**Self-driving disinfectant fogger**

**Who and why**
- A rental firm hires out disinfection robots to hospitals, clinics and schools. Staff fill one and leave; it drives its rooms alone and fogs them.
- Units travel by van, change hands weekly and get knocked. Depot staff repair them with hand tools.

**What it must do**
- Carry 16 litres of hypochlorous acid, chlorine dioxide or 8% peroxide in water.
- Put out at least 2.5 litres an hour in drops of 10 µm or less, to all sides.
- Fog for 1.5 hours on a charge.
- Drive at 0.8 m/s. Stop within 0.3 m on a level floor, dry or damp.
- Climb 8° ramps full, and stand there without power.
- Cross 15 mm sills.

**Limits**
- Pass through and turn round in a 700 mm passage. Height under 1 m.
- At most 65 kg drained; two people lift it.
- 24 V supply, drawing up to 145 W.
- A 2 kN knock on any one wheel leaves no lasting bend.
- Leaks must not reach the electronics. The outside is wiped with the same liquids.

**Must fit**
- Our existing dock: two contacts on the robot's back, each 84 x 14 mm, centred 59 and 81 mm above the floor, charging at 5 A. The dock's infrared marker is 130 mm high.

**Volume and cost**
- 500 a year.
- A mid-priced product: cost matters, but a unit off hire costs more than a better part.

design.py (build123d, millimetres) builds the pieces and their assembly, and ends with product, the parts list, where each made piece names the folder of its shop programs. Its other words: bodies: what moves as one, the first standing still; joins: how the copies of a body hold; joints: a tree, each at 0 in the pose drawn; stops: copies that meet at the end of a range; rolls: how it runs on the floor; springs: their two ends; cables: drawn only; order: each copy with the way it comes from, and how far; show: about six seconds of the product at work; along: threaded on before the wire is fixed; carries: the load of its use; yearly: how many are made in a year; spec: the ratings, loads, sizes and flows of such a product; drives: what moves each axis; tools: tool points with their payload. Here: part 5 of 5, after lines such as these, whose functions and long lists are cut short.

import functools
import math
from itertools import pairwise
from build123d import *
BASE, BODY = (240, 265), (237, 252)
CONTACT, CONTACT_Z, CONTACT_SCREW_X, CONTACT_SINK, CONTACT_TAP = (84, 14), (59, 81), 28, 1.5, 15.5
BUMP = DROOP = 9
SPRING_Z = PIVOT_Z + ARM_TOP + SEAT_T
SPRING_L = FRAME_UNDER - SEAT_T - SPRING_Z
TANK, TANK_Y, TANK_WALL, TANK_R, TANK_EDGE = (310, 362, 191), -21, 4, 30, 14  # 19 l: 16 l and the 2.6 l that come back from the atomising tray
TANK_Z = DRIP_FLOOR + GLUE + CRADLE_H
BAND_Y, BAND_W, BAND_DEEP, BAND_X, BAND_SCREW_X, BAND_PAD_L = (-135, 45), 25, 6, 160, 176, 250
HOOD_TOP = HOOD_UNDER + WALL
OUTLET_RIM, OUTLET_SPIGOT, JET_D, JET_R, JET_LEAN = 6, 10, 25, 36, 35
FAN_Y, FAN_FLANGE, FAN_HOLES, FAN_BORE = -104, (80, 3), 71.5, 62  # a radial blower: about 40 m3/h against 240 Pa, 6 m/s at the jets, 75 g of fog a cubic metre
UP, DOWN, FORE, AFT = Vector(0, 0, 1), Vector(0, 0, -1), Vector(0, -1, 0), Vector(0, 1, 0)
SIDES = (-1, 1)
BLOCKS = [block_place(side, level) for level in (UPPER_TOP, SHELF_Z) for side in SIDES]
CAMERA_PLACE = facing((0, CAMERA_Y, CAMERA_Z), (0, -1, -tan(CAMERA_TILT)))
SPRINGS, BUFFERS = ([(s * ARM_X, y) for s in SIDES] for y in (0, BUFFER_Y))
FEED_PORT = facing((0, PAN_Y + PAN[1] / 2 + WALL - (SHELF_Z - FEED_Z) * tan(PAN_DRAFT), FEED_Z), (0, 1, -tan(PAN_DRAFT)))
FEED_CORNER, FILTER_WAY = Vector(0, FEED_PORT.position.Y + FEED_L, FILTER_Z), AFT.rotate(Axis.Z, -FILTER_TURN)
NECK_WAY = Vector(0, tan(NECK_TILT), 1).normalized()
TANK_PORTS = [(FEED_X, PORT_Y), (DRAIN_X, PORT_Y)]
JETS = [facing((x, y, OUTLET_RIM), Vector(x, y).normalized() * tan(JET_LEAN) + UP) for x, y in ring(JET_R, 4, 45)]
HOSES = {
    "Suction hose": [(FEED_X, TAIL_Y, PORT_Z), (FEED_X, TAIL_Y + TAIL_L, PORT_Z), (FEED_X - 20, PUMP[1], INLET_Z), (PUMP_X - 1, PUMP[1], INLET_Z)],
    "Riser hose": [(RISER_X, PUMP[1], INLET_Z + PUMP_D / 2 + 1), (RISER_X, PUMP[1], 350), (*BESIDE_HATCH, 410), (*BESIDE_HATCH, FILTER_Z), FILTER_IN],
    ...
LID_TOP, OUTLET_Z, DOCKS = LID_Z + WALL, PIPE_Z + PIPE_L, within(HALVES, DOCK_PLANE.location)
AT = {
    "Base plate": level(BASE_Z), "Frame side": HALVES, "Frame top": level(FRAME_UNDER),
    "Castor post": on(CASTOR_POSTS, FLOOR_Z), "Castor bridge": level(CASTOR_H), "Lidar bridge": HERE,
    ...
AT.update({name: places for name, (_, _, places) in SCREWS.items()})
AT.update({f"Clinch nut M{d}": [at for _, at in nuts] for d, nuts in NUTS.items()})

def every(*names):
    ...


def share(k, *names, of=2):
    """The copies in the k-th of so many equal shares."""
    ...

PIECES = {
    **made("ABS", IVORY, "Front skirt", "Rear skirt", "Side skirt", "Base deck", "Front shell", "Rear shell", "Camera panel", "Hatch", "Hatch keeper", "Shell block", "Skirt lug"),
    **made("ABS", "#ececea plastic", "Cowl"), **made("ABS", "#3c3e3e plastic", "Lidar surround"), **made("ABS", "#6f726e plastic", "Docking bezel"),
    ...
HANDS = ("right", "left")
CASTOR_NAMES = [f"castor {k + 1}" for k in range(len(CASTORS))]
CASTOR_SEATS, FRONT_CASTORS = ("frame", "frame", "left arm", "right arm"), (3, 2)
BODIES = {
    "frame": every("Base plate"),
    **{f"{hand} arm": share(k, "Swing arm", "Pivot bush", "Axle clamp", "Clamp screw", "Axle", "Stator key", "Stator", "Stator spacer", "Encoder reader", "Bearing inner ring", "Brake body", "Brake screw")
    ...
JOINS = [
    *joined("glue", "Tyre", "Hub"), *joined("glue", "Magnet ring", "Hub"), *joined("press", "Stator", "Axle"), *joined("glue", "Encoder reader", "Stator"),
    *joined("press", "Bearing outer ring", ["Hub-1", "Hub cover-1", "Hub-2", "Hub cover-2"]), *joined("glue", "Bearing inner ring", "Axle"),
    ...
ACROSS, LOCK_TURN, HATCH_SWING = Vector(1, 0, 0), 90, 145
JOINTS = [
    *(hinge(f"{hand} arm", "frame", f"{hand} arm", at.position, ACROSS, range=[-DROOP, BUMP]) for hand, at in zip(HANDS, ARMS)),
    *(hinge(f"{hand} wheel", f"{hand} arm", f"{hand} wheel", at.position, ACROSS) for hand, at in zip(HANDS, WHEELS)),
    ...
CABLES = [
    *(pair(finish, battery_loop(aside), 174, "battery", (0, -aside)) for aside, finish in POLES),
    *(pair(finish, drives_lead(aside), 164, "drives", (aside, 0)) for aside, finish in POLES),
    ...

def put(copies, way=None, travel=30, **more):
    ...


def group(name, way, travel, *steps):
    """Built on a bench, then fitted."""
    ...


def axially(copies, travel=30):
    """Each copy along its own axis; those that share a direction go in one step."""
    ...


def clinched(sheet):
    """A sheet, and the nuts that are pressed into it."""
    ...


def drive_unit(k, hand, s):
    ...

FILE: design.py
def castors(name, plate, *numbers):
    """A plate with its castors."""
    return group(name, UP, 130, put(plate), *(put(share(n, "Castor plate", "Castor fork", "Castor wheel", of=4), DOWN, 100) for n in numbers),
                 put([screw for n in numbers for screw in share(n, "Castor screw", of=4)], DOWN, 12))


def docking_camera(k, inside):
    return [put(share(k, "Docking bezel"), inside), put(share(k, "Docking camera"), inside), put(share(k, "Docking camera screw"), inside, 15)]


def hose_clips(name):
    return put(share(list(HOSES).index(name), "Hose clip", of=len(HOSES)), along=f"{name}-1")


FEED_WAY = Plane(FEED_PORT).z_dir
ORDER = [
    put("Base plate"), *(step for copy, hand in zip(every("Frame side"), HANDS[::-1]) for step in group(f"{hand} frame side", UP, 150, *clinched(copy))),
    put("Frame foot screw", DOWN), put(share(0, "Buffer"), UP),
    put("Castor post", UP, 80), put(share(0, "Castor post screw"), DOWN), *castors("rear castors", "Castor bridge", 0, 1), put(share(1, "Castor post screw"), UP),
    *group("lidar bridge", UP, 110, *clinched("Lidar bridge-1")), put("Bridge screw", UP, 15), put("Pivot block", UP, 90), put("Pivot block screw", DOWN),
    *(step for k, (hand, s) in enumerate(zip(HANDS, SIDES)) for step in drive_unit(k, hand, s)), *axially("Pivot screw", 80),
    *(step for k, hand in enumerate(HANDS) for step in castors(f"{hand} castor", share(k, "Castor arm"), FRONT_CASTORS[k])), put("Castor arm screw", UP), put("Spring", UP, 40),
    *group("strap", UP, 150, put("Battery strap"), put("Battery pad", DOWN, 90)), put("Strap screw", UP, 15),
    *group("contacts", UP, 70, put("Contact block"),
           *(step for k in range(len(CONTACT_Z)) for step in group(f"contact {k + 1}", AFT, 45, put(share(k, "Charging contact")), put(share(k, "Contact screw"), AFT, 45), put(share(k, "Plate nut"), FORE, 40))),
           put("Contact nut", FORE), put("Ring terminal", FORE), put("Terminal nut", FORE)), put("Contact block screw", DOWN),
    *group("lidar", UP, 80, put("Lidar bracket"), put("Lidar", UP), put("Lidar screw", DOWN, 15)), put("Lidar bracket screw", UP, 15),
    put("Tray standoff", UP), *group("tray", UP, 110, *clinched("Electronics tray-1"), put(every("Board standoff")[:8], DOWN), put(share(0, "Cable clip"), UP)),
    put("Tray screw", UP, 15), put(every("Computer", "Motor driver"), UP, 60), put("Unit screw", UP, 15),
    put(every("Power board", "Motion board"), UP, 50), put(every("Board screw")[:8], UP, 15),
    *group("frame top", UP, 80, *clinched("Frame top-1"), put(share(1, "Spring seat"), DOWN), put(share(1, "Seat screw"), DOWN), put("Bump pillar", DOWN), put("Pillar screw", UP),
           put(share(1, "Buffer"), DOWN), put("Post", UP), put("Post screw", DOWN), put("Deck standoff", UP), put("Trunk socket", UP), put("Trunk nut", DOWN)),
    put("Frame top screw", UP, 15),
    put("Spill pipe", UP, 200), put("Base deck", UP, 80), put("Lidar surround", UP, 50), put("Deck screw", UP, 15), put(every("Trunk plug", "Coupling ring"), UP),
    *(step for k, (hand, s) in enumerate(zip(HANDS, SIDES)) for step in group(f"{hand} skirt", ACROSS * s, 80, put(share(k, "Side skirt")), put(share(k, "Skirt lug"), -ACROSS * s))),
    *group("front skirt", FORE, 160, put("Front skirt"), *docking_camera(0, AFT), put("Bumper film", FORE), put("Bumper", FORE)),
    *group("rear skirt", AFT, 160, put("Rear skirt"), *docking_camera(1, FORE)), put("Skirt screw", DOWN, 15), put(share(0, "Stud"), UP),
    *group("upper deck", UP, 80, *clinched("Upper deck-1"), put("Drip tray", UP), put("Cable duct", UP, 80), put("Spill spout", UP), put("Drain grommet", UP), put("Drain clip", DOWN),
           put("Tank cradle", UP, 60), put("Leak sensor", UP), put("Lifting grip", DOWN), put(share(0, "Shell bracket"), UP), put("Grip screw", UP, 15)),
    put("Lower upright", UP),
    put("Pump pad", UP), put("Pump", UP, 80), put("Pump screw", UP, 15),
    *group("tank", UP, 350, put("Tank"), put("Filler neck", NECK_WAY), put("Tank tail", DOWN), put("Float boss", UP), put("Float washer-1", UP), put("Tank float", UP, 200),
           put("Tank grommet", UP), put("Strainer", NECK_WAY, 80), put("Filler cap", NECK_WAY)),
    # The hoses are bent into place and pushed onto their tails, these two while the tank can still be tipped
    *(step for name in ("Suction hose", "Drain hose") for step in (put(name, in_place="threaded"), hose_clips(name))),
    *(step for k in range(len(BAND_Y)) for step in group(f"band {k + 1}", UP, 340, put(share(k, "Tank band")), put(share(k, "Band pad"), DOWN))), put("Band screw", UP, 15), put(share(1, "Stud"), UP),
    *group("shelf", UP, 200, *clinched("Shelf-1"), put(every("Board standoff")[8:] + every("Lid post"), DOWN), put("Shelf grommet", UP), put(share(1, "Cable clip"), UP),
           *group("atomiser", UP, 190, put("Atomising tray"), put("Head washer", UP, 90), put("Fog head", UP, 110), put("Head nut", DOWN),
                  put(["Port washer-2"], DOWN), put("Drain valve", DOWN), put(["Port nut-2"], UP, 90), put("Tray grommet", UP, 90), put("Standpipe", DOWN, 70)),
           put(["Port washer-1"], FEED_WAY, 15), put("Hose tail", FEED_WAY, 15), put(["Port nut-1"], -FEED_WAY, 15), put("Lid gasket", UP),
           *group("lid", UP, 70, put("Tray lid"), put("Lid grommet", UP), put("Baffle", DOWN, 50), put(every("Fan frame", "Fan rotor"), UP),
                  put("Fan screw", DOWN, 50), *(put(share(k, "Fan nut"), path=[[0, 0, 12], [s * 30, 0, 0]]) for k, s in enumerate(SIDES)),
                  put("Float washer-2", UP), put("Tray float", UP, 100), put("Float nut", DOWN, 95)),
           put("Lid washer", UP, 15), put("Lid screw", UP, 15), {"group": "filter", "steps": [put("Filter"), put("Filter clip", FILTER_WAY, 60), put("Feed hose", -FILTER_WAY), hose_clips("Feed hose")]},
           put("@filter", path=[[0, 20, 0], [0, 0, -50]]), put("Filter clip screw", DOWN, 15),
           put("Fogger board", UP), put(every("Board screw")[8:], UP, 15), put(share(1, "Shell bracket"), UP), put("Bracket screw", UP, 15)), put("Duct cap", UP),
    put("Riser hose", in_place="threaded"), hose_clips("Riser hose"), put("Drain coupling", ACROSS, 25),
    *group("control panel", UP, 60, *clinched("Control panel-1")), put(share(0, "Control panel screw"), UP, 15),
    put(every("Stop button body", "Stop button head"), AFT), put("Stop button nut", FORE), put("Stop button contacts", FORE), put("Power switch", AFT),
    put(every("Charge jack", "Release button", "Beacon", "Air filter"), AFT, 50), put(every("Jack nut", "Release nut", "Beacon nut", "Air filter nut"), FORE, 45),
    put("Air hose", in_place="threaded"), put("Air hose clip", along="Air hose-1"), put("Upper upright", UP),
    *group("top plate", UP, 160, *clinched("Top plate-1"), put("Deck grommet", UP), put("Converter", DOWN), put("Converter screw", DOWN, 15)),
    put("Top plate screw", UP), put(share(1, "Control panel screw"), UP, 15),
    put("Radio", UP), put("Radio screw", UP, 15), *group("cowl", UP, 160, put("Cowl"), put("Cowl grommet", UP), put("Cowl seal", UP, 150)), put("Cowl screw", UP, 15),
    *group("camera", FORE, 100, put("Camera bracket"), put("Depth camera", Plane(CAMERA_PLACE).z_dir), *axially("Camera screw", 15), put("Camera panel", FORE, 100), put("Panel screw", AFT, 15)),
    *axially("Camera bracket screw", 15),
    *group("front shell", FORE, 320, put("Front shell"), put("Seam tape", AFT), *(step for k in range(len(BLOCKS)) for step in group(
        f"block {k + 1}", AFT, 60, put(share(k, "Shell block", of=4)), *(put([f"Block insert-{n + 1}"], Plane(AT["Block insert"][n]).z_dir, 15) for n in (2 * k, 2 * k + 1))))),
    put("Block screw", AFT, 15),
    *group("rear shell", AFT, 280, put("Rear shell"), put("Hatch keeper", FORE), put("Hatch", AFT),
           put(every("Hinge fixed leaf", "Hinge moving leaf")[::2], AFT), put(every("Hinge fixed leaf", "Hinge moving leaf")[1::2], AFT),
           put("Hinge screw", AFT, 15), put("Hinge nut", FORE), put(every("Lock barrel", "Lock plug"), AFT), put("Lock nut", FORE), put("Lock cam", FORE)),
    *axially("Shell screw", 15), put("Back screw", AFT, 15),
    *group("outlet", UP, 300, put("Mist pipe"), put("Mist outlet", UP, 40)),
    put("Battery", DOWN, 90), put("Battery cover", DOWN), put("Battery cover screw", DOWN, 15),
]

PAYLOAD_KG, WHEEL_SPEED, FAN_SPEED = 16, 655, 29100  # degrees a second: 0.8 m/s, 4850 rpm
product = {
    "name": "Self-driving disinfectant fogger",
    "yearly": 500,
    "pieces": PIECES,
    "bodies": BODIES,
    "joins": JOINS,
    "joints": JOINTS,
    "stops": [{"joint": f"{hand} arm", "at": at, "between": [f"Swing arm-{k + 1}", f"Buffer-{k + n}"]} for k, hand in enumerate(HANDS) for at, n in ((-DROOP, 1), (BUMP, 3))]
             + [{"joint": "hatch", "at": 0, "between": ["Hatch-1", "Hatch keeper-1"]}],
    "springs": [{"copy": f"Spring-{k + 1}", "from": [f"{hand} arm", [*at, SPRING_Z]], "to": ["frame", [*at, SPRING_Z + SPRING_L]]} for k, (hand, at) in enumerate(zip(HANDS, SPRINGS))],
    "drives": [*({"joint": f"{hand} wheel", "by": share(k, "Stator", "Magnet ring"), "rated": 5, "peak": 13, "speed": WHEEL_SPEED, "brake": True} for k, hand in enumerate(HANDS)),
               {"joint": "fan", "by": every("Fan frame", "Fan rotor"), "rated": 0.018, "peak": 0.03, "speed": FAN_SPEED, "brake": False}],
    "tools": [{"on": "Tank-1", "at": [0, TANK_Y, TANK_Z + TANK[2] / 2], "payload_kg": PAYLOAD_KG}],
    "carries": [{"on": ["Tank-1"], "newtons": 10 * PAYLOAD_KG}],
    # It also turns on the spot, with its wheels running against each other
    "rolls": {"along": list(FORE), "wheels": [*([f"{hand} wheel", f"Tyre-{k + 1}"] for k, hand in enumerate(HANDS)), *([f"{name} wheel", f"Castor wheel-{k + 1}"] for k, name in enumerate(CASTOR_NAMES))]},
    # Rails, all from the power board, whose four fuses stand behind the rear skirt:
    #   24 V pack, 15 Ah, 30 A peak: battery pair (2.5 mm2, XT60 with red on its plus pole), 25 A fuse. Charged at 5 A through a diode, from the contact pair or the jack.
    #   24 V switched, 25 A: the stop relay, whose load is precharged. Its coil runs through the power switch and the stop button's first contact.
    #     The motion board closes it, and a charger in the jack holds it open.
    #     Drives pair (2.5 mm2) to the dual driver, 2 x 6 A rated, 2 x 12 A peak; one motor cable each carries three phases, Hall sensors and encoder.
    #     Fogger supply, 7.5 A fuse, through the converter (24 V, 6 A): four heads (1 A each), pump, valve and blower (0.54 A), each on a MOSFET of the fogger board,
    #     which also reads the tank's low and full floats, the tray's float and the leak sensor.
    #   24 V brakes, 2 x 0.42 A, one cable each: through the power switch, the stop button's second contact, a MOSFET that the motion board chops, and the third contact.
    #     The second contact also enables the driver, through both brakes' release switches, so either of the first two alone stops the wheels.
    #     The third parts the coils from their diode and leaves them a 33 V suppressor, so the brakes are on in 30 ms: filled, from 0.8 m/s, it stops in 0.15 m
    #     on a dry floor and 0.23 m on a damp one (friction 0.3); while it fogs it drives at 0.5 m/s, and stops in 0.1 m on that floor.
    #     The release button lifts the brakes while it is held, to push the robot. Without current, the two levers in the slot do.
    #   12 V, 3 A: step-down converter behind the power switch, 2.4 A in use: the computer with all that it feeds (2.15 A), the motion board (5 V and 3.3 V, 0.2 A) and the beacon.
    #     The computer feeds and reads lidar, depth camera, both docking cameras and radio by USB (5 V, 1.9 A in all).
    #     The motion board talks to the computer and the fogger board (serial) and commands the driver (CAN). It reads each bumper on its own, with its end resistor:
    #     on a touch it brakes with the motors and backs off, and on a broken lead it stops. It reads the stop button and the voltages of pack, switched rail
    #     (a welded relay), contacts (docked) and jack, and it sounds the beacon before it drives or fogs, at a full tank and at a leak.
    # The serial, watch, bumper, float and leak leads end in JST PH plugs (24 AWG), so that none fits an XH or VH socket that carries a supply.
    # The stop lead ends in an XH plug on the power board.
    "cables": CABLES,
    "order": ORDER,
    "show": [{"move": {"roll": 600, "fan": 2160}, "seconds": 2},
             {"move": {**{f"{name} swivel": 180 for name in CASTOR_NAMES}, "fan": 2880}, "seconds": 0.6},
             {"move": {"roll": 0, "fan": 5040}, "seconds": 2},
             {"move": {"lock": LOCK_TURN}, "seconds": 0.4}, {"move": {"hatch": 110}, "seconds": 1}],
    "spec": {"size": [2 * BASE[0], 2 * BASE[1], round(OUTLET_Z + OUTLET_RIM)], "grams": 55000, "volts": 24, "watts": 145,
             # The liquid is hypochlorous acid, chlorine dioxide or 8% peroxide in water, and the air carries its fog
             "flows": [{"of": "water", "bar": 0.1, "in": [*TANK_PORTS[0], TANK_Z + 2], "out": list((FEED_PORT * Pos(0, 0, -4)).position), "bore": 5},
                       {"of": "air", "bar": 0.002, "in": [0, FAN_Y, HOOD_TOP + 5], "out": list((AT["Mist outlet"][0] * JETS[0] * Pos(0, 0, -9)).position), "bore": 22}]},
}
